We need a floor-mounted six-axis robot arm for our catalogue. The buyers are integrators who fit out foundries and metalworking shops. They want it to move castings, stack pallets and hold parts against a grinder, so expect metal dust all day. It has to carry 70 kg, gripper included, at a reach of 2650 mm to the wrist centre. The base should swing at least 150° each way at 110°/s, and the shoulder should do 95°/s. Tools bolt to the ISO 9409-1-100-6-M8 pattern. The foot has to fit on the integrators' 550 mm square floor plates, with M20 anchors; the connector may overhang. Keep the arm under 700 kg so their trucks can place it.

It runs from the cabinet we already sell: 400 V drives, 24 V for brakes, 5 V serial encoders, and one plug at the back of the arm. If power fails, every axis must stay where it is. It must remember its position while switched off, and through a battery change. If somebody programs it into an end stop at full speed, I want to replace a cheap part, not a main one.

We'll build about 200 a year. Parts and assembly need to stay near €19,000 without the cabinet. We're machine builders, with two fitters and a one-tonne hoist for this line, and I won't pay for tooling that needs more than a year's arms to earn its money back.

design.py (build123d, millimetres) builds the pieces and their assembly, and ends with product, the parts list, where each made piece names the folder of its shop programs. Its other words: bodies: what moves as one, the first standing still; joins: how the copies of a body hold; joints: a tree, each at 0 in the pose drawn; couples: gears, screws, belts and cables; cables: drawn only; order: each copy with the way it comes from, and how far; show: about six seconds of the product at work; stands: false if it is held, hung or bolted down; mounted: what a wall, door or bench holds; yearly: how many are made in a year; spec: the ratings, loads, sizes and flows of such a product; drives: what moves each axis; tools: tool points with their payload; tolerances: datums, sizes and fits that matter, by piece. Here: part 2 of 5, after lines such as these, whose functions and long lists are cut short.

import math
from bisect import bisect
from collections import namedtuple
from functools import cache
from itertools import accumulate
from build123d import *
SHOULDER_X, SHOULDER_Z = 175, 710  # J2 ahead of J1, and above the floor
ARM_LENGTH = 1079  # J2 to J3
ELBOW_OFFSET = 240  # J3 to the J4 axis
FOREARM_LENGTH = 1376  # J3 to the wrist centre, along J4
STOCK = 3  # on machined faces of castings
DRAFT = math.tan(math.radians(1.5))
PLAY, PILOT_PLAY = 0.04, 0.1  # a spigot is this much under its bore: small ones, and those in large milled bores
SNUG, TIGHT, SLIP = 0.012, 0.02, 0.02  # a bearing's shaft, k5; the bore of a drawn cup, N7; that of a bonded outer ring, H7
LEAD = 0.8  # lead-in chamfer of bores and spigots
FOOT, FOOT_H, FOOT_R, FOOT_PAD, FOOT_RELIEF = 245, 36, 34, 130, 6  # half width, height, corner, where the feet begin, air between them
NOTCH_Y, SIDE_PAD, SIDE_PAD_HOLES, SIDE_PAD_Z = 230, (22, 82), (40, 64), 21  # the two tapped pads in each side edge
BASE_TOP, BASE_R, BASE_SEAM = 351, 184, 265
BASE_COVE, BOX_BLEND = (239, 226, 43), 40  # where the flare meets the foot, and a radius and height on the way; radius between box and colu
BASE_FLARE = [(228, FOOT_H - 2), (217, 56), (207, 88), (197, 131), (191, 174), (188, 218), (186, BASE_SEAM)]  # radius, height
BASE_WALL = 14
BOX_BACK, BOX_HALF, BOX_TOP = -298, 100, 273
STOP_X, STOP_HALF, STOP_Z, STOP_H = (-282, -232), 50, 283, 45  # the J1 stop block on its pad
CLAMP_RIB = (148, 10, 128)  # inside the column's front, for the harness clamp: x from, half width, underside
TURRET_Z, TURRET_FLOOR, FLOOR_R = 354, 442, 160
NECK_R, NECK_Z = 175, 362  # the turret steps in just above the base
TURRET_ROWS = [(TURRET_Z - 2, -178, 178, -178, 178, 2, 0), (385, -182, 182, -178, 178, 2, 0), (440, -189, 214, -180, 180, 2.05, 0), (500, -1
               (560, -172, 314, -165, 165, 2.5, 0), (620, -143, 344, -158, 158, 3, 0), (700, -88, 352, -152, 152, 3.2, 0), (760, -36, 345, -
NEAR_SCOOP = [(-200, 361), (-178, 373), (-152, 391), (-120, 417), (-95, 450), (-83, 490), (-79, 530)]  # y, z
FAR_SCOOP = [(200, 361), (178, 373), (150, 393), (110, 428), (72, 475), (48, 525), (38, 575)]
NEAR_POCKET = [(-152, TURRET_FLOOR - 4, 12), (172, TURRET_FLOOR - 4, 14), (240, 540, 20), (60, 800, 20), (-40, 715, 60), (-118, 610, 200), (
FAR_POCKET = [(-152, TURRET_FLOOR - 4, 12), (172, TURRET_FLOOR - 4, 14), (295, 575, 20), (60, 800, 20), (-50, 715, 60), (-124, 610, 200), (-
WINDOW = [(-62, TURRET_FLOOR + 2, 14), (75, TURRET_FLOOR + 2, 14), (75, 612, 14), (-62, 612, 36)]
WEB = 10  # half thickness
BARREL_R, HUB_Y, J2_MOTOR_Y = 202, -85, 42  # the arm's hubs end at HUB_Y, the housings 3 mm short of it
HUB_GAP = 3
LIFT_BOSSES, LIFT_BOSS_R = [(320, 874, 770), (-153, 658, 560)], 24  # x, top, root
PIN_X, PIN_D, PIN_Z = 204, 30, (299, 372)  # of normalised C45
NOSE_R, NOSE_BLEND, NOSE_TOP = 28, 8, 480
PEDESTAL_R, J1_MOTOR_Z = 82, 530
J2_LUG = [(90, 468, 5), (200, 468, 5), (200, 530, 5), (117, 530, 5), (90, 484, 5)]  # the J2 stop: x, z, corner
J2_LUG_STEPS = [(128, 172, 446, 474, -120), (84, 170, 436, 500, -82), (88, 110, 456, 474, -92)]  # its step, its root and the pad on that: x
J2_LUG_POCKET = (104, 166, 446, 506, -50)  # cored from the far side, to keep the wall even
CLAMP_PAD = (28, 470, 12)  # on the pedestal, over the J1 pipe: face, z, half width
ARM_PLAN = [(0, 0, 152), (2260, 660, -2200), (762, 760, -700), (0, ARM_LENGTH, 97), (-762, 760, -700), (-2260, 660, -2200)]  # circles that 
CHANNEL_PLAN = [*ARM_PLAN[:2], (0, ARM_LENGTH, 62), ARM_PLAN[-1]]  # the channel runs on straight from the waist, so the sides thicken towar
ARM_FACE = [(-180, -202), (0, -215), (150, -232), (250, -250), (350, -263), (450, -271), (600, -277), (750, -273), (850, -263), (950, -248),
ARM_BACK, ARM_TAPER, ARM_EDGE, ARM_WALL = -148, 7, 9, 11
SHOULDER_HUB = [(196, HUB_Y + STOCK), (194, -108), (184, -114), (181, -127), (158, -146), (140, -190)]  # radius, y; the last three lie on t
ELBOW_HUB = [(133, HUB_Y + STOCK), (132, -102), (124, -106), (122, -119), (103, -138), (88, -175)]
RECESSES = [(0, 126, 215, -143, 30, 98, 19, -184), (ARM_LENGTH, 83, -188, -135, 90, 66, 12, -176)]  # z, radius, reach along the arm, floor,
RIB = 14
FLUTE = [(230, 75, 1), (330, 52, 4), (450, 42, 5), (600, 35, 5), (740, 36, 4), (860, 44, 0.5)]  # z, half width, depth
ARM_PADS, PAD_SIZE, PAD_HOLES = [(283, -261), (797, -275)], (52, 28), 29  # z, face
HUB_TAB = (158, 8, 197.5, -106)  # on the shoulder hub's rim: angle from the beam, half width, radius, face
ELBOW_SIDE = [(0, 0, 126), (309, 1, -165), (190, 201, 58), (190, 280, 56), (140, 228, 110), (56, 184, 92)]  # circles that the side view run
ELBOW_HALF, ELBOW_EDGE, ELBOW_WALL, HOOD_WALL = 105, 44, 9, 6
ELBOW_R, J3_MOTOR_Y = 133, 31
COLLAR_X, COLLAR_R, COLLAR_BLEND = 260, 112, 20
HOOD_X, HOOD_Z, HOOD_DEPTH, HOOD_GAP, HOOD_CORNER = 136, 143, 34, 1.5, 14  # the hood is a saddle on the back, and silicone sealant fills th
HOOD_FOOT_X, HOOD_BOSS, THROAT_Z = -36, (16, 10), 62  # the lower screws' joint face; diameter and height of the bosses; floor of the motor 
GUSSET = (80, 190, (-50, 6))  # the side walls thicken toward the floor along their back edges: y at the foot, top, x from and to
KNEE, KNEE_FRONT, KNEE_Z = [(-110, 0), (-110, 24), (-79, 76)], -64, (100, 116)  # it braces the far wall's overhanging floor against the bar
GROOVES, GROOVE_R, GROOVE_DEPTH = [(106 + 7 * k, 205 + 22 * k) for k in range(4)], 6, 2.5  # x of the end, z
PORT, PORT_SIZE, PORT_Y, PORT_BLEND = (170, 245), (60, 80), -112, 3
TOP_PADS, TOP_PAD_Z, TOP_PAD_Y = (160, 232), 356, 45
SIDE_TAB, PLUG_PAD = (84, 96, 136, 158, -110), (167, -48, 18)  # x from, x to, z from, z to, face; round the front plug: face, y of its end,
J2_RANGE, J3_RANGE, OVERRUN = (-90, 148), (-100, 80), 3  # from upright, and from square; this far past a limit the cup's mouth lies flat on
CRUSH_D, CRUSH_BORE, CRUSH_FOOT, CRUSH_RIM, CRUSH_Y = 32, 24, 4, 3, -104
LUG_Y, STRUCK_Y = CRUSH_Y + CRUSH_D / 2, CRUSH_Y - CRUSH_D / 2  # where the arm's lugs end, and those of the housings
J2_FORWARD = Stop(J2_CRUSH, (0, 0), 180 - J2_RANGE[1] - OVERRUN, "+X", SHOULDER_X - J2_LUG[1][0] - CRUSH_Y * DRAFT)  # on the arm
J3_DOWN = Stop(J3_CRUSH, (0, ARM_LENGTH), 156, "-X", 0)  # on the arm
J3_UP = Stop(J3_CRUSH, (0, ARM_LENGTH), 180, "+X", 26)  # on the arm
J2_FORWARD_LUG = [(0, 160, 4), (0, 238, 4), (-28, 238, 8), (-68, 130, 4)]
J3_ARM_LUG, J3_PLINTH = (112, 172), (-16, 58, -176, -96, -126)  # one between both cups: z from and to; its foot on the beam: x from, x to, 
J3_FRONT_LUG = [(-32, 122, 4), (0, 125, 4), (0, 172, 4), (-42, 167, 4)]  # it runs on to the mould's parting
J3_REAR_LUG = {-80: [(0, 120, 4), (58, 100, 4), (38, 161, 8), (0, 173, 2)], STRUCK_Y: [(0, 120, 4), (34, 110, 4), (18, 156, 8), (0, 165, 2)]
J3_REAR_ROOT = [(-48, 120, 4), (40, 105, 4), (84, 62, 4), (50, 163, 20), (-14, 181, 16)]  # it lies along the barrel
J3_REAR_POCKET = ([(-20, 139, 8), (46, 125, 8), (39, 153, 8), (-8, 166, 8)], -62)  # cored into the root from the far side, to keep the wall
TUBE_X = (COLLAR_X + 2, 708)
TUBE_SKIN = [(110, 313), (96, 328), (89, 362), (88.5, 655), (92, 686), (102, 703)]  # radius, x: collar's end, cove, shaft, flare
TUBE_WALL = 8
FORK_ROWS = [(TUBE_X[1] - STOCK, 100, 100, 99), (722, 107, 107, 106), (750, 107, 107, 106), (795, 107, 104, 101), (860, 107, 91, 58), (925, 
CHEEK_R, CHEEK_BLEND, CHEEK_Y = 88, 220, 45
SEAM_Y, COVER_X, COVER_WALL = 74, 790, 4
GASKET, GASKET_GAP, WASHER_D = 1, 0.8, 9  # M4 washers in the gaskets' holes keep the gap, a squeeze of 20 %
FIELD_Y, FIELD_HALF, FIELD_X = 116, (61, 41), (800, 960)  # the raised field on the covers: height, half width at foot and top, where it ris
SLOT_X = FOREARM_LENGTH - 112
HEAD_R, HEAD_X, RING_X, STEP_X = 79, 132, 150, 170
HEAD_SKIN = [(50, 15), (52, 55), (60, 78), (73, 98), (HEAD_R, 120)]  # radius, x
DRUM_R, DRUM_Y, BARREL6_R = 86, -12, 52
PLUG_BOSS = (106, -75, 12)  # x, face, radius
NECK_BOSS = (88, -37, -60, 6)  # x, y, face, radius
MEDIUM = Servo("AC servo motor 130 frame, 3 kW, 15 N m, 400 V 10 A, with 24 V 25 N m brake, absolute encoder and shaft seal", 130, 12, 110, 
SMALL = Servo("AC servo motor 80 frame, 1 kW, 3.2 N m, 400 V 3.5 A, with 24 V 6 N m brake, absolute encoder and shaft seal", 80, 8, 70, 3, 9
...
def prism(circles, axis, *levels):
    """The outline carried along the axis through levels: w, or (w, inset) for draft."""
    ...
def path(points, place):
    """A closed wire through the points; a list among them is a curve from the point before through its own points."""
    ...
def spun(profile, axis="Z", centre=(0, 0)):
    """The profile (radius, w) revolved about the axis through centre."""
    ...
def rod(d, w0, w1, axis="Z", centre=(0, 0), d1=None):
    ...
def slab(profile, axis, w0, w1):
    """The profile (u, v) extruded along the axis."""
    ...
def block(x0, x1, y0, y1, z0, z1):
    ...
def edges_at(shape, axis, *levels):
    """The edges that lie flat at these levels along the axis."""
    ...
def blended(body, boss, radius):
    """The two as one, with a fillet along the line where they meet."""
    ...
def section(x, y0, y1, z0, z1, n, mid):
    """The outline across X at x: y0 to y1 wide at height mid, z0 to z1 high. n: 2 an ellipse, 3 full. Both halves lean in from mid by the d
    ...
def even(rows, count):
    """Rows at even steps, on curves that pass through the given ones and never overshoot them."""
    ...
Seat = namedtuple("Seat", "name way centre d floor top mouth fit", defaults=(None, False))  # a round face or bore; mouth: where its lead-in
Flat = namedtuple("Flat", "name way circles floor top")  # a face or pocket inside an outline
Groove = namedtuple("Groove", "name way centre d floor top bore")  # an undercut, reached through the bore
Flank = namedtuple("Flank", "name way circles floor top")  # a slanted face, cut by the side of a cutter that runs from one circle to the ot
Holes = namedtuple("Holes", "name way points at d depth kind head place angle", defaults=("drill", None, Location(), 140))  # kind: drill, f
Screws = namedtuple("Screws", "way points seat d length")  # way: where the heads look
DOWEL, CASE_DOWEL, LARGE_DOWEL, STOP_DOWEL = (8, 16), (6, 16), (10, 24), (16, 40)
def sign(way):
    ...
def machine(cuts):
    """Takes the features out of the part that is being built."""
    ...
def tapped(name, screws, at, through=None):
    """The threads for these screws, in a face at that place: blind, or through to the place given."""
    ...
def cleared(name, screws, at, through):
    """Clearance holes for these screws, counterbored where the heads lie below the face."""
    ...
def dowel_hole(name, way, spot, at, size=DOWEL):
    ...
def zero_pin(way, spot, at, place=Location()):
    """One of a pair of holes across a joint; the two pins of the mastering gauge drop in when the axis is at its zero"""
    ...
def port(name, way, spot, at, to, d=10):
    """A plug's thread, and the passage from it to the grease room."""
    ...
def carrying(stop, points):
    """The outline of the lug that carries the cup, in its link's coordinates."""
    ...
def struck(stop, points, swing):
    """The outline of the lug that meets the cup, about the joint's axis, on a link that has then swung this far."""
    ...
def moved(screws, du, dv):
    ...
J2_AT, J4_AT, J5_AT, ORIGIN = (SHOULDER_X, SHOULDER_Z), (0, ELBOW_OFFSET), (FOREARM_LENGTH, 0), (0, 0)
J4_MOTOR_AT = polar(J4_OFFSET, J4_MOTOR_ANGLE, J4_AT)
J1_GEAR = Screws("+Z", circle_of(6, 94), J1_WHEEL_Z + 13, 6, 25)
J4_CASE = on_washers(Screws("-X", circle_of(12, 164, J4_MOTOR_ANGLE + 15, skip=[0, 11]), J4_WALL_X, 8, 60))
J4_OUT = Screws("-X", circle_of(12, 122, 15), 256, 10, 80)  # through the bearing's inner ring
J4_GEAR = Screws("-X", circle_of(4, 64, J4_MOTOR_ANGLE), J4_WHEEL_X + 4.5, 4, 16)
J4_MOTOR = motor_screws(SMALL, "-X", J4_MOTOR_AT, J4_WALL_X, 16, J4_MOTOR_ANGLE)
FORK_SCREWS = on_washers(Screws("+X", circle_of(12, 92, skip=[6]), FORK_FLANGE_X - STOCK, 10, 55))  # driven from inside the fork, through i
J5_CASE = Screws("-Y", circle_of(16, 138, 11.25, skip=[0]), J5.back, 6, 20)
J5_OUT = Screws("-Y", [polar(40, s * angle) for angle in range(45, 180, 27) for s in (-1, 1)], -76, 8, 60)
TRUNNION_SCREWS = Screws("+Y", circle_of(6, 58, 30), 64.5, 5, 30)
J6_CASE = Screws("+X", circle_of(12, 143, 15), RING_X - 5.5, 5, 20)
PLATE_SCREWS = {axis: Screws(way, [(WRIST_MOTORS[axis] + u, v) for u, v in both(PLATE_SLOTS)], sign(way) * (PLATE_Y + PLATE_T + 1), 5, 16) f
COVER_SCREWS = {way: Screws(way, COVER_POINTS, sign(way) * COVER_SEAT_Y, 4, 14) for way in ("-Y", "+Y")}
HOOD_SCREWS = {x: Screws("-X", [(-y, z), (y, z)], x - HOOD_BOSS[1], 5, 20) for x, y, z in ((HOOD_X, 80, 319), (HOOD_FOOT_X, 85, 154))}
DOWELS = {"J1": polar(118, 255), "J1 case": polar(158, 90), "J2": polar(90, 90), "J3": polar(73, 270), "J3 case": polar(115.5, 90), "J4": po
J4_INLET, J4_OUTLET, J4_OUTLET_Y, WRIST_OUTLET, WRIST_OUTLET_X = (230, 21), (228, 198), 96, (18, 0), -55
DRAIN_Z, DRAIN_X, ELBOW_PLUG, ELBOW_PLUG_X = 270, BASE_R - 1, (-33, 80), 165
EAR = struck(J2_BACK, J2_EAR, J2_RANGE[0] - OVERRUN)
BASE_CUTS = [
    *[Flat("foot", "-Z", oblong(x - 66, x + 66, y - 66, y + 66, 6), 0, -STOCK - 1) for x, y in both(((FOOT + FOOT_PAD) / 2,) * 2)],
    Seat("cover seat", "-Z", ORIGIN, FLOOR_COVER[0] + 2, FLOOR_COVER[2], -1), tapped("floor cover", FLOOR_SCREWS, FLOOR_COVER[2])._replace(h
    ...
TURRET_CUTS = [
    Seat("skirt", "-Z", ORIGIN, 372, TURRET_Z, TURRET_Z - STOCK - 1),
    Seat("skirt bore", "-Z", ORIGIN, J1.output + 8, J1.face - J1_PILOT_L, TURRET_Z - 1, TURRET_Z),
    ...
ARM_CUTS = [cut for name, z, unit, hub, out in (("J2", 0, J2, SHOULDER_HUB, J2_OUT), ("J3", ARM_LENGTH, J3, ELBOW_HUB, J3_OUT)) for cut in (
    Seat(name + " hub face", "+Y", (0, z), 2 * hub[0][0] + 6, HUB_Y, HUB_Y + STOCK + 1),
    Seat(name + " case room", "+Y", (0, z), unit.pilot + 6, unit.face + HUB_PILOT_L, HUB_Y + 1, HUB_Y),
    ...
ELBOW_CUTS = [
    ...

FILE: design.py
    cleared("J4 case", moved(J4_CASE, *J4_AT)._replace(way="+X", seat=J4.seat), J4.seat, J4_WALL_X - STOCK),
    *[cut for x, screws in HOOD_SCREWS.items() for cut in (Holes("hood seats", "-X", screws.points, x - STOCK - 1, HOOD_BOSS[0] + 4, STOCK + 1, "flat"), tapped("hood", screws, x))],
    Seat("gear wall", "-X", J4_AT, GEAR_WALL_D, J4_WALL_X, J4_WALL_X - STOCK - 1),
    Seat("liner collar", "-X", J4_AT, J4_LINER[2] + 0.5, J4_WALL_X + J4_LINER_COLLAR, J4_WALL_X - 1),
    Seat("liner seat", "-X", J4_AT, J4_LINER_SEAT[0], J4_WALL_X + J4_LINER_COLLAR + LEAD, J4_WALL_X + 1, J4_WALL_X + J4_LINER_COLLAR),
    Seat("J4 motor pilot", "-X", J4_MOTOR_AT, SMALL.pilot, J4_WALL_X + SMALL.pilot_h + 0.3, J4_WALL_X - 1, J4_WALL_X, True),
    Seat("J4 motor O-ring", "-X", J4_MOTOR_AT, MOTOR_RING[0] + 2 * MOTOR_RING[1], J4_WALL_X + SMALL.pilot_h + 0.8 * MOTOR_RING[1], J4_WALL_X),
    Seat("J4 motor face", "-X", J4_MOTOR_AT, 106, J4_WALL_X, J4_WALL_X - STOCK - 1),
    tapped("J4 motor", J4_MOTOR, J4_WALL_X), Holes("hose clamp", "-X", [ELBOW_CLAMP], J4_WALL_X, 6, STUD_L + 3, "tap"),
    Seat("J3 vent seat", "+X", ELBOW_PLUG, PLUG_COLLAR[0] + 3, ELBOW_PLUG_X, ELBOW_PLUG_X + 20), *port("J3 vent", "+X", ELBOW_PLUG, ELBOW_PLUG_X, math.sqrt((J3.pilot / 2 - 3) ** 2 - ELBOW_PLUG[1] ** 2) // 1 - 2, 16),
    *port("J4 inlet", "+Z", J4_INLET, TOP_PAD_Z, ELBOW_OFFSET + 40),
    Holes("J4 outlet seat", "+Y", [J4_OUTLET], J4_OUTLET_Y + 10, 16, 10, "flat"), *port("J4 outlet", "+Y", J4_OUTLET, J4_OUTLET_Y, J4_MOTOR_AT[0] + 16),
    Seat("grommet", "+Y", GROMMET_AT, GROMMET_D, ELBOW_HALF - ELBOW_WALL - 1, ELBOW_HALF + 1),
    zero_pin("-X", (J3.seat + 8, 0), -ELBOW_R), zero_pin("+Y", (COLLAR_X - 8, ELBOW_OFFSET), COLLAR_R),
    Holes("pad threads", "+Z", [(x, s * TOP_PAD_Y) for x in TOP_PADS for s in (-1, 1)], TOP_PAD_Z, 8, 12, "tap")]

HOOD_CUTS = [Flat("joint face", "+X", oblong(-ELBOW_HALF - 12, ELBOW_HALF + 12, 280, 352, 11), HOOD_X, HOOD_X + STOCK + 1),
             Holes("feet", "+X", HOOD_SCREWS[HOOD_FOOT_X].points, HOOD_FOOT_X + STOCK + 1, HOOD_BOSS[0] + 2, STOCK + 1, "flat"),
             *[cut for (x, screws), reach in zip(HOOD_SCREWS.items(), (66, 20)) for cut in (
                 Holes("screw ways", "-X", screws.points, screws.seat - reach, 10, reach, "flat"), cleared("screws", screws, screws.seat, x + 1))]]

TUBE_CUTS = [tapped("J4 output", J4_OUT, TUBE_SEAT_X), dowel_hole("J4 dowel", "-X", DOWELS["J4"], TUBE_SEAT_X), zero_pin("+Y", (TUBE_X[0] + 10, 0), TUBE_SKIN[0][0]),
             tapped("fork screws", FORK_SCREWS, TUBE_X[1], TUBE_WALLS[1]), dowel_hole("fork dowel", "+X", DOWELS["fork"], TUBE_X[1])]

FORK_CUTS = [
    *[cut for way in ("-Y", "+Y") for s in [sign(way)] for cut in (
        Flat("cover face", way, oblong(COVER_X, FOREARM_LENGTH + CHEEK_R + 14, -125, 125, 11), s * SEAM_Y, s * (FIELD_Y + 2)),
        Flat("plate seat", way, oblong(WINDOWS[1][0] - 4, ROOM_END + 16, -POCKET_HALF, POCKET_HALF, 11), s * PLATE_Y, s * (SEAM_Y + 1)),
        Flat("belt way", way, oblong(ROOM_END - 10, FOREARM_LENGTH, -BELT_WAY_HALF, BELT_WAY_HALF, 11), s * PLATE_Y, s * (SEAM_Y + 1)),
        *[Flat("rim notch", way, oblong(*RIM_NOTCH[:2], *sorted((k * RIM_NOTCH[2], k * 110)), 10), s * RIM_NOTCH[3], s * (SEAM_Y + 1)) for k in (-1, 1)],
        *[Flank("head way", way, swung([(k * HEAD_WAY[2], HEAD_WAY[1] + 10, 10) for k in (-1, 1)], turn, J5_AT), s * CHEEK_Y, s * (SEAM_Y + 1)) for turn in (-HEAD_WAY[0], 180 + HEAD_WAY[0])],
        tapped("cover", COVER_SCREWS[way], s * SEAM_Y))],
    *[tapped("motor plate", screws, sign(screws.way) * PLATE_Y, sign(screws.way) * ROOM_HALF) for screws in PLATE_SCREWS.values()],
    Seat("J5 flange seat", "-Y", J5_AT, 2 * POCKET_R, J5.seat, -SEAM_Y - 1),
    Seat("J5 pilot", "-Y", J5_AT, J5.pilot, -CHEEK_Y + 2, J5.seat - 1, J5.seat, True),
    Seat("trunnion bearing", "-Y", J5_AT, BEARINGS["61814"][1] + SLIP, PLATE_Y + 1, CHEEK_Y - 1, None, True),  # bored in line with the pilot, through it
    tapped("J5 case", moved(J5_CASE, *J5_AT), J5.seat, -CHEEK_Y), dowel_hole("J5 case dowel", "-Y", (FOREARM_LENGTH + DOWELS["J5 case"][0], DOWELS["J5 case"][1]), J5.seat, CASE_DOWEL),
    Holes("lead clamp", "-Y", [FORK_CLAMP], -SEAM_Y, 6, SEAM_Y - ROOM_HALF + 2, "tap through"),
    Seat("pulley room", "+Y", J5_AT, 2 * POCKET_R, PLATE_Y, SEAM_Y + 1),
    Seat("trunnion bearing", "+Y", J5_AT, BEARINGS["61814"][1] + SLIP, PLATE_Y - LEAD, PLATE_Y + 1, PLATE_Y),
    Seat("tube face", "-X", ORIGIN, 220, TUBE_X[1], TUBE_X[1] - STOCK - 1),
    Seat("tube register", "-X", ORIGIN, SPIGOT[0], TUBE_X[1] + SPIGOT[1] + 2, TUBE_X[1] - 1, TUBE_X[1], True),
    Groove("screw face", "-X", ORIGIN, 2 * ROOM_HALF - 2, FORK_FLANGE_X + 1, FORK_FLANGE_X - STOCK, SPIGOT[0] - 2 * STOCK),
    cleared("tube screws", FORK_SCREWS._replace(way="-X", seat=TUBE_X[1]), TUBE_X[1], FORK_FLANGE_X), dowel_hole("fork dowel", "-X", DOWELS["fork"], TUBE_X[1]),
    zero_pin("+Z", (FOREARM_LENGTH, -CHEEK_Y - 7), CHEEK_R)]

COVER_CUTS = [Flat("joint face", "-Y", oblong(COVER_X - 12, FOREARM_LENGTH + CHEEK_R + 12, -100, 100, 11), SEAM_Y + GASKET_GAP, SEAM_Y + GASKET_GAP - STOCK - 1),
              *[Flat("head relief", "-Y", oblong(*HEAD_RELIEF[:2], *sorted((s * HEAD_RELIEF[2], s * 110)), 10), HEAD_RELIEF[3], SEAM_Y) for s in (-1, 1)],
              cleared("cover screws", COVER_SCREWS["+Y"], FIELD_Y, SEAM_Y)]

TILT_CUTS = [
    Seat("head face", "+X", ORIGIN, 2 * HEAD_R + 4, HEAD_X, HEAD_X + STOCK + 1),
    Seat("J6 pilot", "+X", ORIGIN, J6.pilot, J6.rear - 2, HEAD_X + 1, HEAD_X, True),
    Seat("pinion bearing", "+X", ORIGIN, BEARINGS["6205"][1], PINION_BEARING_X, 72, None, True),
    Seat("gear way", "+X", ORIGIN, 44, 40, PINION_BEARING_X + 1),
    Groove("circlip", "+X", ORIGIN, BORE_CLIPS[52][0], PINION_BEARING_X + BEARINGS["6205"][2] - 0.15, PINION_BEARING_X + BEARINGS["6205"][2] + BORE_CLIPS[52][1], BEARINGS["6205"][1]),
    tapped("J6 case", J6_CASE, HEAD_X),
    *[Seat("side", way, ORIGIN, 2 * CHEEK_R + 4, sign(way) * TILT_Y, sign(way) * 72) for way in ("-Y", "+Y")],
    Seat("J5 output seat", "-Y", ORIGIN, J5.output, J5.face, -TILT_Y - 1, -TILT_Y, True),
    tapped("J5 output", J5_OUT, J5.face), dowel_hole("J5 dowel", "-Y", DOWELS["J5"], J5.face),
    Holes("grease inlet", "-Y", [(PLUG_BOSS[0], 0)], -HEAD_R, 10, 47, "tap fine"), *port("grease outlet", "-X", WRIST_OUTLET, WRIST_OUTLET_X, -23),
    zero_pin("+Z", (0, 9 - TILT_Y), DRUM_R), zero_pin("+Z", (HEAD_X - 8, 0), HEAD_R),  # J6's other pin goes into the flange's dowel hole
    Seat("trunnion pilot", "+Y", ORIGIN, TRUNNION_PILOT, 31, TILT_Y + 1, TILT_Y, True),
    tapped("trunnion", TRUNNION_SCREWS, TILT_Y)]


# ================================================================ outer bodies of the links
def box_blend(r, z):
    """The fillets between the connector box and the column, whose radius at this height is r."""
    half = BOX_HALF + 2.4 - 5.5 * z / BOX_TOP
    x = -math.sqrt((r + BOX_BLEND) ** 2 - (half + BOX_BLEND) ** 2)
    return outline([(-260, 5 - half, 5), (x, -half - BOX_BLEND, -BOX_BLEND), (0, 0, r - 0.8), (x, half + BOX_BLEND, -BOX_BLEND), (-260, half - 5, 5)], "Z", z)

@cache
def base_skin():
    """Foot plate, flared column and connector box; parted at the underside of the plate."""
    lo, hi = SIDE_PAD
    edge = [(-FOOT, -FOOT, FOOT_R), (-FOOT_PAD, -FOOT, 20), (-FOOT_PAD + 22, -NOTCH_Y, 12), (-hi - 8, -NOTCH_Y, 4), (-hi, -FOOT - 2, 4), (-lo, -FOOT - 2, 4), (-lo + 8, -NOTCH_Y, 4)]
    edge += [(-x, y, r) for x, y, r in edge[::-1]]
    plan = corners(edge + [(-x, -y, r) for x, y, r in edge])
    with BuildPart() as skin:
        add(prism(plan, "Z", (FOOT_RELIEF, 0), (FOOT_H, 0.8)))
        fillet(edges_at(skin.part, "Z", FOOT_H), 2)
        for x, y in both((1, 1)):
            (x0, x1), (y0, y1) = sorted((x * FOOT_PAD, x * FOOT)), sorted((y * FOOT_PAD, y * FOOT))
            add(prism(oblong(x0, x1, y0, y1, FOOT_R), "Z", (-STOCK, 0.8), (FOOT_RELIEF, 0.4)))
        column = spun([(0, FOOT_H - 0.5), (BASE_COVE[0], FOOT_H - 0.5), [BASE_COVE[1:], *BASE_FLARE[1:]], (BASE_R, BASE_TOP + STOCK), (0, BASE_TOP + STOCK)])
        add(column.cut(*[slab([(s * (NOTCH_Y - 3), 30), (s * FOOT, 30), (s * FOOT, 60), (s * (NOTCH_Y - 4), 60)], "X", -FOOT, FOOT) for s in (-1, 1)]))
        add(Solid.make_loft([box_blend(r, z) for r, z in [*BASE_FLARE[:-1], (BASE_FLARE[-1][0], BOX_TOP - 5)]]))
        box = prism(oblong(BOX_BACK - STOCK - 6, -100, -BOX_HALF - 3, BOX_HALF + 3, 12), "Z", (FOOT_RELIEF, 0), (BOX_TOP, 5.5))
        add(box.fillet(4, edges_at(box, "Z", BOX_TOP)))
        add(prism(oblong(STOP_X[0] - 2, STOP_X[1] + 2, -STOP_HALF - 2, STOP_HALF + 2, 5), "Z", (BOX_TOP - 1, 0), (STOP_Z + STOCK, 0.5)))
    return skin.part


@cache
def turret_skin():
    """A leaning trunk, scooped out on both sides down to a web, that carries the J2 barrel; parted at y = 0."""
    near, at = HUB_Y + HUB_GAP, (SHOULDER_X, SHOULDER_Z)
    upright = Plane(origin=(0, 0, 0), x_dir=(0, 0, 1), z_dir=(0, 1, 0))
    with BuildPart() as skin:
        trunk = Solid.make_loft([upright * section(*row) for row in even(TURRET_ROWS, 16)])
        add(blended(trunk, prism([(150, 0, NOSE_R), (PIN_X, 0, NOSE_R)], "Z", TURRET_ROWS[0][0], NOSE_TOP), NOSE_BLEND))
        under = PIN_Z[1] - STOCK
        neck = spun([(0, 340), (NECK_R, 340), (NECK_R, NECK_Z), (NECK_R + 20, NECK_Z + 20), (0, NECK_Z + 20)])
        add(slab([(-200, 345), (200, 345), (200, under + 200 * DRAFT), (0, under), (-200, under + 200 * DRAFT)], "X", -250, 250).cut(neck), mode=Mode.SUBTRACT)
        for scoop in (NEAR_SCOOP, FAR_SCOOP):
            add(slab([scoop[0], scoop[1:], (scoop[-1][0], 900), (scoop[0][0], 900)], "X", -300, 450), mode=Mode.SUBTRACT)
        add(rod(2 * FLOOR_R, TURRET_Z + 10, TURRET_FLOOR + 4))
        for side, pocket in ((-1, NEAR_POCKET), (1, FAR_POCKET)):
            hollow = prism(corners(pocket), "Y", (side * WEB, 6), (side * 200, 0))
            add(hollow.fillet(5, edges_at(hollow, "Y", side * WEB)), mode=Mode.SUBTRACT)
            add(slab([(side * WEB, TURRET_FLOOR + 1), (side * 200, TURRET_FLOOR - 4), (side * 200, 470), (side * WEB, 470)], "X", -125, 125), mode=Mode.SUBTRACT)
        add(prism(corners(WINDOW), "Y", (-WEB - 6, -1), (0, 0), (WEB + 6, -1)), mode=Mode.SUBTRACT)
        add(spun([(0, near), (BARREL_R - 6, near), (BARREL_R - 2, near + 4), (BARREL_R, 0), [(BARREL_R - 9, 26), (BARREL_R - 30, J2_MOTOR_Y + STOCK)], (0, J2_MOTOR_Y + STOCK)], "Y", at))
        for x, top, root in LIFT_BOSSES:
            add(spun([(0, root), (LIFT_BOSS_R, root + 20), (LIFT_BOSS_R, top - 4), (LIFT_BOSS_R - 4, top), (0, top + 0.6)], "Z", (x, 0)))
        add(rod(2 * PEDESTAL_R, 400, J1_MOTOR_Z + STOCK, "Z", J1_MOTOR_AT))
        y, z, half = CLAMP_PAD
        add(prism(oblong(-half, half, z - half, z + half, 4), "Y", (y, 0), (y + 12, -1)))
        for plan, y in [(corners(J2_LUG), STRUCK_Y), *[(oblong(*step, 5), y) for *step, y in J2_LUG_STEPS]]:
            add(prism(plan, "Y", (0, 0), (y, -y * DRAFT)).cut(rod(2 * BARREL_R - 2, near + 6, STRUCK_Y - 2, "Y", at, 2 * BARREL_R + 2)))
        add(prism(oblong(*J2_LUG_POCKET[:4], 12), "Y", (J2_LUG_POCKET[4], 1.5), (WEB + 6, 0)), mode=Mode.SUBTRACT)
    return skin.part


def arm_face(inset=0):
    """All that lies outside the lower arm's bowed face."""
    curve = [(y + inset, z) for z, y in ARM_FACE]
    return slab([curve[0], curve[1:], (-320, curve[-1][1]), (-320, curve[0][1])], "X", -220, 220)


def face_y(z):
    (z0, y0), (z1, y1) = next(pair for pair in zip(ARM_FACE, ARM_FACE[1:]) if pair[1][0] >= z)
    return y0 + (y1 - y0) * (z - z0) / (z1 - z0)


@cache
def arm_skin():
    """A waisted, bowed beam with a fluted face between two flared hubs."""
    with BuildPart() as skin:
        beam = prism(ARM_PLAN, "Y", (ARM_BACK, 0), (-285, ARM_TAPER)).cut(arm_face()).solids()[0]
        beam = beam.fillet(ARM_EDGE, beam.faces().filter_by(GeomType.EXTRUSION)[0].edges())
        add(beam.fillet(ARM_EDGE, edges_at(beam, "Y", ARM_BACK)))
        flute = []
        for z, half, depth in even(FLUTE, 9):
            y = face_y(z)
            flute.append(path([(-half, y - 1.5), [(0, y + depth), (half, y - 1.5)], (half, y - 9), (-half, y - 9)], lambda u, v: Vector(u, v, z)))
        add(Solid.make_loft(flute), mode=Mode.SUBTRACT)
        for z, hub in ((0, SHOULDER_HUB), (ARM_LENGTH, ELBOW_HUB)):
            add(spun([(0, hub[0][1]), *hub[:4], hub[4:], (0, hub[-1][1])], "Y", (0, z)))
        for z, y in ARM_PADS:
            add(prism(oblong(-PAD_SIZE[0] / 2, PAD_SIZE[0] / 2, z - PAD_SIZE[1] / 2, z + PAD_SIZE[1] / 2, 5), "Y", (y + 19, -1.5), (y, 0)))
        angle, half, r, y = HUB_TAB
        add(prism(swung(oblong(-half, half, r - 12, r, 2), angle), "Y", (HUB_Y + STOCK, 0), (y, 0.6)))
        ends = [(0, z, 3) for z in J3_ARM_LUG]
        add([prism(corners(lug), "Y", ARM_BACK - 4, LUG_Y) for lug in (carrying(J2_FORWARD, J2_FORWARD_LUG), carrying(J3_UP, ends) + carrying(J3_DOWN, ends[::-1]))])
        x0, x1, z0, z1, y = J3_PLINTH
        add(prism(oblong(x0, x1, ARM_LENGTH + z0, ARM_LENGTH + z1, 8), "Y", (ARM_BACK - 4, 0), (y, 0.7)))
        add(prism(corners(EAR), "Y", *[(y, (CRUSH_Y - y) * DRAFT) for y in (HUB_Y + STOCK, STRUCK_Y)]))
    return skin.part


def recess(z, r, reach, floor, first, ring, boss, top):
    """The open recess in a hub, drawn out toward the beam, round three ribs."""
    way = math.copysign(1, reach)
    mouths = []
    for y, grow in ((ARM_BACK - ARM_WALL - 3, -2), (-290, 2)):
        level = Plane(origin=(0, y, z), x_dir=(0, 0, way), z_dir=(0, 1, 0))
        mouths.append(Wire([Edge.make_ellipse(abs(reach) + grow, r + grow, level, -90, 90), Edge.make_circle(r + grow, level, 90, 270)]))
    with BuildPart() as room:
        add(Solid.make_loft(mouths, ruled=True))
        add(spun([(0, floor), (r - 22, floor), (r - 19, floor - 4), (r - 10, floor - 6), (r - 6, ARM_BACK - ARM_WALL - 4), (0, ARM_BACK - ARM_WALL - 4)], "Y", (0, z)))
        for k in range(3):
            angle = first + 120 * k
            add(prism([(*polar(0, angle, (0, z)), RIB / 2), (*polar(r + 40, angle, (0, z)), RIB / 2)], "Y", (floor + 5, -2), (top + 4, 1)), mode=Mode.SUBTRACT)
            add(rod(2 * boss + 4, floor + 5, top, "Y", polar(ring, angle, (0, z)), 2 * boss), mode=Mode.SUBTRACT)
        add(rod(40, floor + 5, top, "Y", (0, z), 30), mode=Mode.SUBTRACT)
    return room.part


@cache
def elbow_body(inset=0):
    """The rounded body that housing and hood share; parted at y = 0."""
    half = ELBOW_HALF - inset
    body = prism(ELBOW_SIDE, "Y", (-half, inset + half * DRAFT), (0, inset), (half, inset + half * DRAFT))
    return body.fillet(ELBOW_EDGE - inset, edges_at(body, "Y", -half, half))


def elbow_flank(inset=0):
    """The far side falls away toward the J3 motor."""
    return slab([(J3_MOTOR_Y - 2 - inset, -150), (130, -150), (130, 175 + inset), (J3_MOTOR_Y - 2 - inset, 45 + inset)], "X", -200, 300)


@cache
def elbow_skin():
    near, far = HUB_Y + HUB_GAP, J3_MOTOR_Y + STOCK
    x, z, w, h = *PORT, PORT_SIZE[0] / 2, PORT_SIZE[1] / 2
    with BuildPart() as skin:
        collar = spun([(0, 150), (96, 150), [(105, 200), (COLLAR_R, 246)], (COLLAR_R, COLLAR_X + STOCK), (0, COLLAR_X + STOCK)], "X", (0, ELBOW_OFFSET))
        rim = prism([(x, z - h + w, w + 9), (x, z + h - w, w + 9)], "Y", (-60, -4), (PORT_Y, 0))
        add(blended(blended(elbow_body(), collar, COLLAR_BLEND), rim.fillet(3, edges_at(rim, "Y", PORT_Y)), PORT_BLEND))
        add(elbow_flank(), mode=Mode.SUBTRACT)
        up, down = J3_RANGE[0] - OVERRUN, J3_RANGE[1] + OVERRUN
        add(prism(corners(struck(J3_DOWN, J3_FRONT_LUG, down)), "Y", *[(y, (CRUSH_Y - y) * DRAFT) for y in (0, STRUCK_Y)]))
        add(Solid.make_loft([outline(corners(struck(J3_UP, lug, up)), "Y", y, (CRUSH_Y - y) * DRAFT) for y, lug in J3_REAR_LUG.items()], ruled=True))
        add(prism(corners(struck(J3_UP, J3_REAR_ROOT, up)), "Y", *[(y, abs(y) * DRAFT) for y in (near + 1, 0, far - 14)]))
        add(rod(2 * ELBOW_R + 4, near + 1, -130, "Y", d1=2 * ELBOW_R + 8), mode=Mode.SUBTRACT)
        add(prism(oblong(-170, -80, 30, 170, 4), "Y", (far - 1, 0), (130, -3)), mode=Mode.SUBTRACT)
        add(Solid.make_loft([outline(oblong(back, KNEE_FRONT, *KNEE_Z, 3), "Y", y, y * DRAFT) for back, y in KNEE], ruled=True))
        add(rod(2 * ELBOW_R - 6, far - 1, 130, "Y", d1=2 * ELBOW_R + 2), mode=Mode.SUBTRACT)
        add(spun([(0, near), (ELBOW_R - 2, near), (ELBOW_R, 0), (ELBOW_R - 1, far - 10), (ELBOW_R - 6, far), (0, far)], "Y"))
        for y, (x, z) in [(s * (ELBOW_HALF + GROOVE_R - GROOVE_DEPTH), end) for s in (-1, 1) for end in GROOVES]:
            add(spun([(0, -60), (GROOVE_R, -60), (GROOVE_R, x - GROOVE_R), [(GROOVE_R * 0.7, x - GROOVE_R * 0.3), (0, x)]], "X", (y, z)), mode=Mode.SUBTRACT)
        for x in TOP_PADS:
            add(prism(oblong(x - 13, x + 13, 322, TOP_PAD_Z, 4), "Y", (-TOP_PAD_Y - 13, 1.5), (0, 0), (TOP_PAD_Y + 13, 1.5)))
        add(prism(oblong(*SIDE_TAB[:4], 3), "Y", (2 - ELBOW_HALF, 0), (SIDE_TAB[4], 0.5)))
        x, y, half = PLUG_PAD
        add(prism(oblong(x - 27, x, ELBOW_PLUG[1] - half, ELBOW_PLUG[1] + half, 4), "Y", (0, 0), (y, 1.2)))
    return skin.part


def tube_skin():
    (r0, x0), cove, shaft, waist, flare, lip = TUBE_SKIN
    return [(r0, TUBE_X[0] - STOCK), (r0, x0), [cove, shaft], waist, [flare, lip], (lip[0], TUBE_X[1] + STOCK)]


@cache
def fork_skin(inset=0):
    """Round at the tube, square between the covers, and ending in the cheeks; with the covers' raised fields."""
    x, half, high, edge = FORK_ROWS[-1]
    blend = FOREARM_LENGTH - math.sqrt((CHEEK_R + CHEEK_BLEND) ** 2 - (high + CHEEK_BLEND) ** 2) - 1
    side = [(x - 100, -high + 20, 20), (blend, -high - CHEEK_BLEND, -CHEEK_BLEND), (FOREARM_LENGTH, 0, CHEEK_R), (blend, high + CHEEK_BLEND, -CHEEK_BLEND), (x - 100, high - 20, 20)]
    front = prism(side, "Y", (-half + inset, inset), (half - inset, inset))
    front = front.fillet(edge - inset, edges_at(front, "Y", -half + inset, half - inset))
    with BuildPart() as skin:
        add(front.cut(block(0, x, -200, 200, -200, 200)))
        add(Solid.make_loft([outline(oblong(-y, y, -z, z, r), "X", at, inset) for at, y, z, r in even(FORK_ROWS, 26)]))
        field = prism([(FIELD_X[0] - 60, 0, FIELD_HALF[0]), (FOREARM_LENGTH, 0, FIELD_HALF[0])], "Y", (half - 4 - inset, inset / 2 - 4), (FIELD_Y - inset, FIELD_HALF[0] - FIELD_HALF[1] + inset / 2))
        field = field.fillet(12 - inset, edges_at(field, "Y", FIELD_Y - inset))
        field = field.cut(slab([(600, 0), (FIELD_X[0], 0), (FIELD_X[0], FIELD_Y - 19 - inset), [(sum(FIELD_X) / 2, FIELD_Y - 5 - inset), (FIELD_X[1], FIELD_Y + 0.3 - inset)], (600, FIELD_Y + 1)], "Z", -100, 100))
        add([field, field.rotate(Axis.X, 180)])
    return skin.part


@cache
def tilt_skin():
    """A drum on the J5 axis, a neck and a domed head; parted at z = 0."""
    side = CHEEK_Y - 2 + STOCK
    x, y, r = PLUG_BOSS
    with BuildPart() as skin:
        add(spun([(0, -side), (DRUM_R, -side), (DRUM_R, DRUM_Y - 6), (DRUM_R - 6, DRUM_Y), (BARREL6_R + 10, DRUM_Y + 2), (BARREL6_R + 3, DRUM_Y + 9), (BARREL6_R + 2, side), (0, side)], "Y"))
        add(spun([(0, 0), (40, 0), HEAD_SKIN[0], HEAD_SKIN[1:], (HEAD_R, HEAD_X + STOCK), (0, HEAD_X + STOCK)], "X"))
        add(spun([(0, -40), (r + 1, -40), (r, y + 2), (r - 2, y), (0, y - 0.3)], "Y", (x, 0)))
        x, y, z, r = NECK_BOSS
        add(spun([(0, -40), (r + 1, -40), (r, z + 2), (r - 2, z), (0, z - 0.3)], "Z", (x, y)))
    return skin.part


# ================================================================ castings: the outer body less its cores, then machined
@cache
def base_room():
    """Under and over the deck, and out through the connector box."""
    wall = [(r - BASE_WALL, z) for r, z in BASE_FLARE[1:-1]]
    bore, pilot, step, seat = J1_STEP / 2 - STOCK, J1.pilot / 2 - STOCK, J1_STEP_Z[1] + STOCK, J1.flange / 2
    with BuildPart() as room:
        add(spun([(0, -STOCK), (wall[0][0], -STOCK), wall[0], wall[1:], (wall[-1][0] - 2, DECK_Z - 8), (wall[-1][0] - 7, DECK_Z), (bore, DECK_Z), (bore, step), (pilot, step), (pilot, J1.seat + STOCK), (seat, J1.seat + STOCK), (seat, BASE_TOP + STOCK), (0, BASE_TOP + STOCK)]))
        add(prism(oblong(-BOX_HALF + 14, BOX_HALF - 14, 24, DECK_Z - 2, 14), "X", BOX_BACK + 18, -130))
        add(prism(oblong(-PANEL_OPENING[0], *PANEL_OPENING, 8), "X", BOX_BACK - 20, BOX_BACK + 19))
        x, half, z = CLAMP_RIB
        add(prism(oblong(x, FOOT, -half, half, 6), "Z", z, DECK_Z + 1), mode=Mode.SUBTRACT)
    return room.part


@cache
def base_casting():
    with BuildPart() as casting:
        add(base_skin())
        add([base_room(), block(-400, BOX_BACK - STOCK, -150, 150, 0, 300)], mode=Mode.SUBTRACT)
    return casting.part


def make_base():
    with BuildPart() as base:
        add(base_casting())
        machine(BASE_CUTS)
    return base.part


@cache
def turret_rooms():
    """The J1 gear room with the pinion's way, and the J2 reducer's bore."""
    seat, gear, pipe, cup = J1.output / 2 - STOCK, GEAR_ROOM[0] / 2 - STOCK, J1_PIPE[0] / 2 - STOCK, NEEDLE_BEARING_OD / 2
    with BuildPart() as below:
        add(spun([(0, TURRET_Z - 10), (seat, TURRET_Z - 10), (seat, J1.face - STOCK), (gear, J1.face - STOCK), (gear, GEAR_ROOM[1] - STOCK), (pipe + 8, GEAR_ROOM[1] - STOCK), (pipe, GEAR_ROOM[1] + 10), (pipe, TURRET_FLOOR + 12), (0, TURRET_FLOOR + 12)]))
        add(spun([(0, J1.face - 10), (cup + 2, J1.face - 10), (cup + 2, NEEDLE_Z - 5), (cup - STOCK, NEEDLE_Z), (cup - STOCK, 461), (48, 465), (54, 471), (54, 490), (46, 498), (25, 498), (25, J1_MOTOR_Z + 10), (0, J1_MOTOR_Z + 10)], "Z", J1_MOTOR_AT))
    flange, pilot = J2.flange / 2 - 1, J2.pilot / 2 - STOCK
    barrel = spun([(0, HUB_Y), (flange, HUB_Y), (flange - 1, J2.seat - STOCK), (pilot, J2.seat - STOCK), (pilot - 2, J2.rear - 1), (24, J2.rear - 1), (25, J2_MOTOR_Y + 10), (0, J2_MOTOR_Y + 10)], "Y", J2_AT)
    return below.part, barrel


@cache
def turret_casting():
    with BuildPart() as casting:
        add(turret_skin())
        add(turret_rooms(), mode=Mode.SUBTRACT)
    return casting.part


def make_turret():
    with BuildPart() as turret:
        add(turret_casting())
        machine(TURRET_CUTS)
    return turret.part


@cache
def arm_room():
    """The channel through the beam and the recess at each end of it."""
    channel = prism(CHANNEL_PLAN, "Y", (ARM_BACK - ARM_WALL, ARM_WALL + 0.5), (-285, ARM_TAPER + ARM_WALL)).cut(arm_face(ARM_WALL + 3)).solids()[0]
    channel = channel.fillet(6, [*channel.faces().filter_by(GeomType.EXTRUSION)[0].edges(), *edges_at(channel, "Y", ARM_BACK - ARM_WALL)])
    with BuildPart() as room:
        add(channel & block(-70, 70, -300, 0, 150, ARM_LENGTH - 135))
        add([recess(*sizes) for sizes in RECESSES])
    return room.part


@cache
def arm_casting():
    with BuildPart() as casting:
        add(arm_skin())
        add(arm_room(), mode=Mode.SUBTRACT)
        for z, unit in ((0, J2), (ARM_LENGTH, J3)):
            add(rod(unit.output - 2 * STOCK - 2, unit.face + STOCK, HUB_Y + 10, "Y", (0, z), unit.output - 2 * STOCK), mode=Mode.SUBTRACT)
    return casting.part


def make_lower_arm():
    with BuildPart() as arm:
        add(arm_casting())
        machine(ARM_CUTS)
    return arm.part


def hood_zone(front, gap=0, corner=8):
    """All that lies behind the rounded edges of the housing's side walls."""
    (x0, z0, r0), (x1, z1, r1) = [(x, z, r - HOOD_DEPTH) for x, z, r in ELBOW_SIDE[:-3:-1]]
    seam = [(-200, HOOD_Z + 10, 10), (-45, HOOD_Z + 24, 24), (x0, z0, -r0), (x1, z1, -r1), (front - corner, z1 + r1 + corner + 0.5, corner), (front - corner, 390, corner), (-200, 390, 10)]
    return prism(seam, "Y", (-130, gap), (130, gap))


def housing_bosses():
    """For the hood's screws: two under the roof, and two that stand on the floor."""
    (top, upper), (foot, lower), r = *HOOD_SCREWS.items(), HOOD_BOSS[0] / 2
    return [*[rod(2 * r, top - STOCK, top + 20, "X", p) for p in upper.points], *[prism([(y, z - 2 * r, r / 2), (y, z, r)], "X", foot - STOCK, foot + 20) for y, z in lower.points]]


@cache
def elbow_rooms():
    """The motor room with its open back, the port and the J4 gear room, the J3 reducer's bore, and the pocket behind the rear lug."""
    x, z, w, h = *PORT, PORT_SIZE[0] / 2, PORT_SIZE[1] / 2
    inner, wall, front = ELBOW_HALF - ELBOW_WALL, J4_WALL_X - STOCK, HOOD_X + HOOD_GAP
    with BuildPart() as room:
        add(elbow_body(ELBOW_WALL) & block(0, wall, -120, 120, THROAT_Z, 400))
        add([block(-200, front, -inner, inner, HOOD_Z, 390), rod(GEAR_WALL_D + 3, front - 1, wall, "X", J4_AT), rod(109, front - 1, wall, "X", J4_MOTOR_AT)])
        foot, top, span = GUSSET
        add([slab([(s * foot, HOOD_Z - 10), (s * ELBOW_HALF, HOOD_Z - 10), (s * ELBOW_HALF, top), (s * inner, top)], "X", *span) for s in (-1, 1)], mode=Mode.SUBTRACT)
        add(hood_zone(front))
        add([rod(2 * HOOD_Z + 4, -140, 140, "Y"), elbow_flank(ELBOW_WALL + 3) & block(0, 300, 0, 140, 0, HOOD_Z), *housing_bosses(), prism([(ELBOW_PLUG[0], THROAT_Z, 15), (*ELBOW_PLUG, 15)], "X", 100, 185)], mode=Mode.SUBTRACT)
        add(prism([(x, z - h + w, w), (x, z + h - w, w)], "Y", (-GEAR_WALL_D / 2 - 1, 0.5), (PORT_Y - 6, -0.5)))
        add(spun([(0, wall - 10), (15, wall - 10), (15, J4_WHEEL_X + 1), (45, J4_WHEEL_X + 1), (45, J4.seat + STOCK), (J4.pilot / 2 - STOCK, J4.seat + STOCK), (J4.pilot / 2 - STOCK, COLLAR_X + 10), (0, COLLAR_X + 10)], "X", J4_AT))
    flange, pilot = J3.flange / 2 - 1, J3.pilot / 2 - STOCK
    barrel = spun([(0, HUB_Y), (flange, HUB_Y), (flange - 1, J3.seat - STOCK), (pilot, J3.seat - STOCK), (pilot - 2, J3.rear - 1), (24, J3.rear - 1), (25, J3_MOTOR_Y + 10), (0, J3_MOTOR_Y + 10)], "Y")
    plan, floor = J3_REAR_POCKET
    return room.part, barrel, prism(corners(struck(J3_UP, plan, J3_RANGE[0] - OVERRUN)), "Y", (floor, 1), (J3_MOTOR_Y - 10, 0))


@cache
def elbow_casting():
    with BuildPart() as casting:
        add(elbow_skin())
        add(elbow_rooms(), mode=Mode.SUBTRACT)
    return casting.part


def make_elbow_housing():
    with BuildPart() as housing:
        add(elbow_casting())
        machine(ELBOW_CUTS)
    return housing.part


def hood_room():
    """The hollow of the back, round the four bosses."""
    return elbow_body(HOOD_WALL).cut(*[rod(HOOD_BOSS[0], screws.seat - back, x + STOCK, "X", p) for (x, screws), back in zip(HOOD_SCREWS.items(), (0, 16)) for p in screws.points])


@cache
def hood_casting():
    with BuildPart() as casting:
        add(elbow_body())
        add(hood_room(), mode=Mode.SUBTRACT)
        add(hood_zone(HOOD_X + HOOD_GAP + STOCK, HOOD_GAP, HOOD_CORNER), mode=Mode.INTERSECT)
    return casting.part


def make_elbow_hood():
    with BuildPart() as hood:
        add(hood_casting())
        machine(HOOD_CUTS)
    return hood.part


def tube_room():
    """The tube's hollow between its two end walls."""
    r, x0, x1 = TUBE_SKIN[3][0] - TUBE_WALL, *TUBE_WALLS
    return [(TUBE_BORES[0] / 2, x0), (r - 12, x0), [(r - 3.5, x0 + 3.5), (r, x0 + 12)], (r, x1 - 12), [(r - 3.5, x1 - 3.5), (r - 12, x1)], (TUBE_BORES[1] / 2, x1)]


def tube_ends():
    """The turned faces: the skirt with the seat of the bearing's inner ring, and the spigot for the fork."""
    skirt, seat, spigot, (x0, x1) = TUBE_SKIRT / 2, J4.output / 2, (SPIGOT[0] - PILOT_PLAY) / 2, TUBE_X
    step = TUBE_SEAT_X - TUBE_RECESS
    rear = [(skirt + LEAD, x0), (skirt, x0 + LEAD), (skirt, step), (seat + LEAD, step), (seat, step + LEAD), (seat, TUBE_SEAT_X), (TUBE_BORES[0] / 2, TUBE_SEAT_X)]
    front = [(spigot, x1), (spigot, x1 + SPIGOT[1] - LEAD), (spigot - LEAD, x1 + SPIGOT[1]), (TUBE_BORES[1] / 2, x1 + SPIGOT[1])]
    return rear, front


def make_forearm_tube():
    skin, (rear, front) = tube_skin(), tube_ends()
    with BuildPart() as tube:
        with BuildSketch(Plane.XY):
            add(Face(path([(skin[0][0], TUBE_X[0]), *skin[1:-1], (skin[-1][0], TUBE_X[1]), *front, (0, front[-1][1]), (0, rear[-1][1]), *rear[::-1]], lambda r, x: Vector(x, r))))
        revolve(axis=Axis.X)
        add(spun([(0, rear[-1][1]), rear[-1], *tube_room(), front[-1], (0, front[-1][1])], "X"), mode=Mode.SUBTRACT)
        machine(TUBE_CUTS)
    return tube.part

@cache
def fork_room():
    """The motor room with its windows, the slot between the cheeks, and their bores."""
    with BuildPart() as room:
        add(fork_skin(FORK_WALL) & block(FORK_FLANGE_X, ROOM_END, -120, 120, -120, 120))
        add([block(COVER_X - 12, 1500, ROOM_HALF, 130, -130, 130), block(COVER_X - 12, 1500, -130, -ROOM_HALF, -130, 130)], mode=Mode.SUBTRACT)
        add(rod(SPIGOT[0] - 2 * STOCK, TUBE_X[1] - 10, FORK_FLANGE_X + 10, "X"))
        for s, (x0, x1) in ((1, WINDOWS[0]), (-1, (NEAR_WINDOW_X, WINDOWS[0][1])), (1, WINDOWS[1]), (-1, WINDOWS[1])):
            add(prism(oblong(x0, x1, -WINDOW_HALF, WINDOW_HALF, 8), "Y", s * (ROOM_HALF - 10), s * (SEAM_Y + 10)))
    with BuildPart() as slot:
        for s in (-1, 1):  # behind the cheeks the slot widens toward top and bottom, where the head swings in
            add(Solid.make_loft([outline(oblong(FOREARM_LENGTH + x0, FOREARM_LENGTH + x1, -half, half, r), "Z", s * z) for x0, x1, half, r, z in SCOOP], ruled=True))
        add(rod(2 * CHEEK_R - 2, -100, 100, "Y", J5_AT), mode=Mode.SUBTRACT)
        add(prism(oblong(SLOT_X, 1520, -CHEEK_Y, CHEEK_Y, 16), "Z", -110, 110))
        add([rod(J5.pilot - 2 * STOCK, -SEAM_Y - 10, 0, "Y", J5_AT), rod(BEARINGS["61814"][1] - 2 * STOCK, 0, SEAM_Y + 10, "Y", J5_AT)])
    return room.part, slot.part


def cover_zone(side, x=COVER_X, y=SEAM_Y):
    return block(x, 1520, *sorted((side * y, side * 130)), -130, 130)


@cache
def fork_casting():
    with BuildPart() as casting:
        add(fork_skin())
        add([cover_zone(side, COVER_X + STOCK, SEAM_Y + STOCK) for side in (-1, 1)], mode=Mode.SUBTRACT)
        add(fork_room(), mode=Mode.SUBTRACT)
    return casting.part


def make_fork():
    with BuildPart() as fork:
        add(fork_casting())
        machine(FORK_CUTS)
    return fork.part


def cover_pocket():
    """The outline inside the covers' rims."""
    x, half = COVER_X + 12, POCKET_HALF - 1
    return [(x + 20, 20 - half, 20), (FOREARM_LENGTH - 58, -half - 40, -40), (FOREARM_LENGTH, 0, POCKET_R - 1), (FOREARM_LENGTH - 58, half + 40, -40), (x + 20, half - 20, 20)]


@cache
def cover_casting():
    rim = SEAM_Y + GASKET_GAP - STOCK
    with BuildPart() as casting:
        add(fork_skin() & slab([(COVER_X + 1, rim), (1520, rim), (1520, 130), (COVER_X + 3, 130)], "Z", -130, 130))
        add(fork_skin(COVER_WALL) & prism(cover_pocket(), "Y", (rim - 2, 0), (FIELD_Y + 5, 1.5)), mode=Mode.SUBTRACT)
    return casting.part


def make_side_cover():
    with BuildPart() as cover:
        add(cover_casting())
        machine(COVER_CUTS)
    return cover.part


@cache
def tilt_room():
    pilot = J6.pilot / 2 - STOCK
    with BuildPart() as room:
        add(spun([(0, 0), (23.5, 0), (23.5, 41), (19, 43), (19, 66), (27, 70), (35, 76), (35, J6.rear + 1), (pilot, J6.rear + 1), (pilot, HEAD_X + 10), (0, HEAD_X + 10)], "X"))
        add(spun([(0, -21), (25, -21), (25, 32), (TRUNNION_PILOT / 2 - STOCK, 34), (TRUNNION_PILOT / 2 - STOCK, TILT_Y + 10), (0, TILT_Y + 10)], "Y"))
    return room.part, rod(J5.output - 2 * STOCK, -TILT_Y - 10, J5.face - STOCK, "Y")


@cache
def tilt_casting():
    with BuildPart() as casting:
        add(tilt_skin())
        add(tilt_room(), mode=Mode.SUBTRACT)
    return casting.part


def make_tilt_housing():
    with BuildPart() as housing:
        add(tilt_casting())
        machine(TILT_CUTS)
    return housing.part


def broken(points):
    """The profile with a chamfer at each point that has a third number."""
    out = []
    for before, (r, w, *edge), after in zip([points[-1], *points], points, [*points[1:], points[0]]):
        out += [(r + edge[0] * (n[0] - r) / math.dist(n[:2], (r, w)), w + edge[0] * (n[1] - w) / math.dist(n[:2], (r, w))) for n in (before, after)] if edge else [(r, w)]
    return out


def turn(outside, inside, grooves=()):
    """Revolves the outline, both sides given from the low end up, and cuts the grooves (diameter from, to, z from, to)."""
    with BuildSketch(Plane.XZ) as half:
        Polygon(*broken([*outside, *inside[::-1]]), align=None)
    revolve(half.sketch, Axis.Z)
    for d0, d1, z0, z1 in grooves:
        add(spun([(d0 / 2, z0), (d1 / 2, z0), (d1 / 2, z1), (d0 / 2, z1)]), mode=Mode.SUBTRACT)


def tooth_flank(module, teeth):
    """One flank of an involute tooth, from root to tip: radius, and angle from the tooth's middle."""
    pitch, rake = module * teeth / 2, math.radians(20)
    base, root = pitch * math.cos(rake), pitch - 1.25 * module

    def half(r):
        slope = math.acos(min(base / r, 1))
        return math.degrees((math.pi * module / 2 - BACKLASH) / (2 * pitch) + math.tan(rake) - rake - math.tan(slope) + slope)

    low = root + 0.3 * module
    return [(root, half(low) + math.degrees(0.25 * module / root)), *[(r, half(r)) for r in (low + (pitch + module - low) * k / 4 for k in range(5))]]


def tooth_gaps(gear, z):
    """Cuts the gaps of a spur gear whose face begins at z; a tooth stands on +x."""
    flank, step = tooth_flank(gear.module, gear.teeth), 360 / gear.teeth
    over = (flank[-1][0] + 1, flank[-1][1] - 1 / gear.teeth)
    up, down = [polar(r, a) for r, a in [*flank, over]], [polar(r, step - a) for r, a in [*flank, over]]
    gap = slab([up[0], up[1], up[2:-1], up[-1], down[-1], down[-2], down[-3:0:-1], down[0]], "Z", z - 0.01, z + gear.width + 0.01)
    add([gap.rotate(Axis.Z, k * step) for k in range(gear.teeth)], mode=Mode.SUBTRACT)


def tip_radius(gear):
    return gear.module * (gear.teeth + 2) / 2


def keyway(bore, key, play=0):
    """Width of a hub's keyway, and how far it reaches from the axis."""
    return key[0] + play, bore / 2 + key[1] * 0.4 + 0.4


def cut_keyway(bore, key, z0, z1, play=0):
    width, reach = keyway(bore, key, play)
    add(block(0, reach, -width / 2, width / 2, z0, z1), mode=Mode.SUBTRACT)


def key_seat(d, key, z):
    """DIN 6885 seat on +x of a shaft, beginning at z."""
    return Flat("key seat", "+X", [(0, z + key[0] / 2, key[0] / 2), (0, z + key[2] - key[0] / 2, key[0] / 2)], d / 2 - key[1] * 0.6, d / 2 + 1)


def wheel_outline(gear, bore, recess, web):
    """The screws' heads lie in a recess over the web."""
    return [(tip_radius(gear), 0, 0.5), (tip_radius(gear), gear.width, 0.5)], [(bore / 2, 0, LEAD), (bore / 2, web, LEAD), (recess / 2, web), (recess / 2, gear.width, 0.5)]


def wheel_holes(screws, web):
    return [cleared("wheel screws", Screws("+Z", circle_of(len(screws.points), 2 * math.hypot(*screws.points[0])), web, screws.d, 0), web, 0)]


J1_WEB, J4_WEB = J1_GEAR.seat - J1_WHEEL_Z, J4_WHEEL_X + J4_WHEEL.width - J4_GEAR.seat
J1_WHEEL_OUTLINE, J1_WHEEL_CUTS = wheel_outline(J1_WHEEL, J1_WHEEL_BORE, 150, J1_WEB), wheel_holes(J1_GEAR, J1_WEB)
J4_WHEEL_OUTLINE, J4_WHEEL_CUTS = wheel_outline(J4_WHEEL, J4_WHEEL_BORE, 73, J4_WEB), wheel_holes(J4_GEAR, J4_WEB)


def make_j1_wheel():
    with BuildPart() as wheel:
        turn(*J1_WHEEL_OUTLINE)
        tooth_gaps(J1_WHEEL, 0)
        machine(J1_WHEEL_CUTS)
    return wheel.part


def make_j4_wheel():
    with BuildPart() as wheel:
        turn(*J4_WHEEL_OUTLINE)
        tooth_gaps(J4_WHEEL, 0)
        machine(J4_WHEEL_CUTS)
    return wheel.part


J1_SHAFT_END = J1_MOTOR_Z - MEDIUM.shaft_l - J1_PINION_Z  # where the motor's shaft bottoms in the pinion
J1_PINION_SCREW = Screws("-Z", [ORIGIN], 8.5, 8, 90)
J1_PINION_OUTLINE = ([(tip_radius(J1_PINION), 0, 0.5), (tip_radius(J1_PINION), J1_PINION.width + J1_PINION_NECK[1]), (MOTOR_SEAL[0] / 2, J1_PINION.width + J1_PINION_NECK[1] + 3), (MOTOR_SEAL[0] / 2, J1_PINION_L, LEAD)],
                     [(7, 0), (7, J1_PINION_SCREW.seat), (4.5, J1_PINION_SCREW.seat), (4.5, J1_SHAFT_END), (MEDIUM.shaft / 2, J1_SHAFT_END), (MEDIUM.shaft / 2, J1_PINION_L, LEAD)],
                     [(J1_PINION_NECK[0], 52, J1_PINION.width, J1_PINION.width + J1_PINION_NECK[1]), (20, 29, J1_SHAFT_END + 6, J1_SHAFT_END + 11)])


def make_j1_pinion():
    """Its long hub runs in the needle bearing and the lip seal; the neck lets the hob run out, the inner groove the broach."""
    with BuildPart() as pinion:
        turn(*J1_PINION_OUTLINE)
        tooth_gaps(J1_PINION, 0)
        cut_keyway(MEDIUM.shaft, MEDIUM.key, J1_SHAFT_END + 10, J1_PINION_L, J1_KEY_PLAY)
    return pinion.part


J4_PINION_OUTLINE = ([(J4_PINION_HUB / 2, 0, 0.5), (J4_PINION_HUB / 2, J4_PINION_L - J4_PINION.width), (tip_radius(J4_PINION), J4_PINION_L - J4_PINION.width, 0.5), (tip_radius(J4_PINION), J4_PINION_L, 0.5)],
                     [(SMALL.shaft / 2, 0, 0.5), (SMALL.shaft / 2, J4_PINION_L, 0.5)])
J4_PINION_CUTS = [Holes("set screw", "+Y", [(0, 6)], J4_PINION_HUB / 2, 5, 8, "tap through")]


def make_j4_pinion():
    with BuildPart() as pinion:
        turn(*J4_PINION_OUTLINE)
        tooth_gaps(J4_PINION, J4_PINION_L - J4_PINION.width)
        cut_keyway(SMALL.shaft, SMALL.key, 0, J4_PINION_L)
        machine(J4_PINION_CUTS)
    return pinion.part


def pipe_outline(pipe, length, mouth, *relief):
    """A collar, a seat that is bonded into the reducer's carrier, and a relief if it has one; the mouths are broken for the liner."""
    d, bore, collar = pipe
    outside = [(collar / 2, 0, 0.5), (collar / 2, 5, 0.5), ((d - PLAY) / 2, 5), *relief]
    return [*outside, (outside[-1][0], length, LEAD)], [(bore / 2, 0, mouth), (bore / 2, length, mouth)]


J1_PIPE_RING = 178  # the O-ring's place on the pipe
J1_PIPE_OUTLINE = (*pipe_outline(J1_PIPE, J1_PIPE_Z[1] - J1_PIPE_Z[0], 1.5, ((J1_PIPE[0] - PLAY) / 2, 75), (J1_PIPE[0] / 2 - 0.1, 77)), [(J1_PIPE[0] - 4, J1_PIPE[0] + 2, J1_PIPE_RING - 1.7, J1_PIPE_RING + 1.7)])
J4_PIPE_OUTLINE = pipe_outline(J4_PIPE, J4_PIPE_X[1] - J4_PIPE_X[0], 0.5)


def make_j1_pipe():
    with BuildPart() as pipe:
        turn(*J1_PIPE_OUTLINE)
    return pipe.part


LINER_L = J1_PIPE_Z[1] - J1_PIPE_Z[0] + 2 * LINER_RIM
J1_LINER_OUTLINE = ([(J1_LINER[0] / 2, 0, 0.5), (J1_LINER[0] / 2, LINER_L - LINER_RIM), (J1_LINER[2] / 2, LINER_L - LINER_RIM), (J1_LINER[2] / 2, LINER_L, 0.5)], [(J1_LINER[1] / 2, 0, 0.8), (J1_LINER[1] / 2, LINER_L, 2.5)])


def make_j1_liner():
    """It hangs in the J1 pipe by its collar, and keeps the twisting harness off the steel."""
    with BuildPart() as liner:
        turn(*J1_LINER_OUTLINE)
    return liner.part


def make_liner_plug():
    """It keeps dust out of the J1 liner; a knife slits it from the rim to each hole, so that it goes round the harness."""
    z0, z1 = LINER_PLUG_Z
    with BuildPart() as plug:
        add(rod(J1_LINER[1] + PLASTIC_PRESS, 0, z1 - z0))
        add([rod(d - 0.4, -1, z1 - z0 + 1, "Z", (x, y)) for x, y, d in HARNESS_AT], mode=Mode.SUBTRACT)
    return plug.part


def make_j4_pipe():
    with BuildPart() as pipe:
        turn(*J4_PIPE_OUTLINE)
    return pipe.part
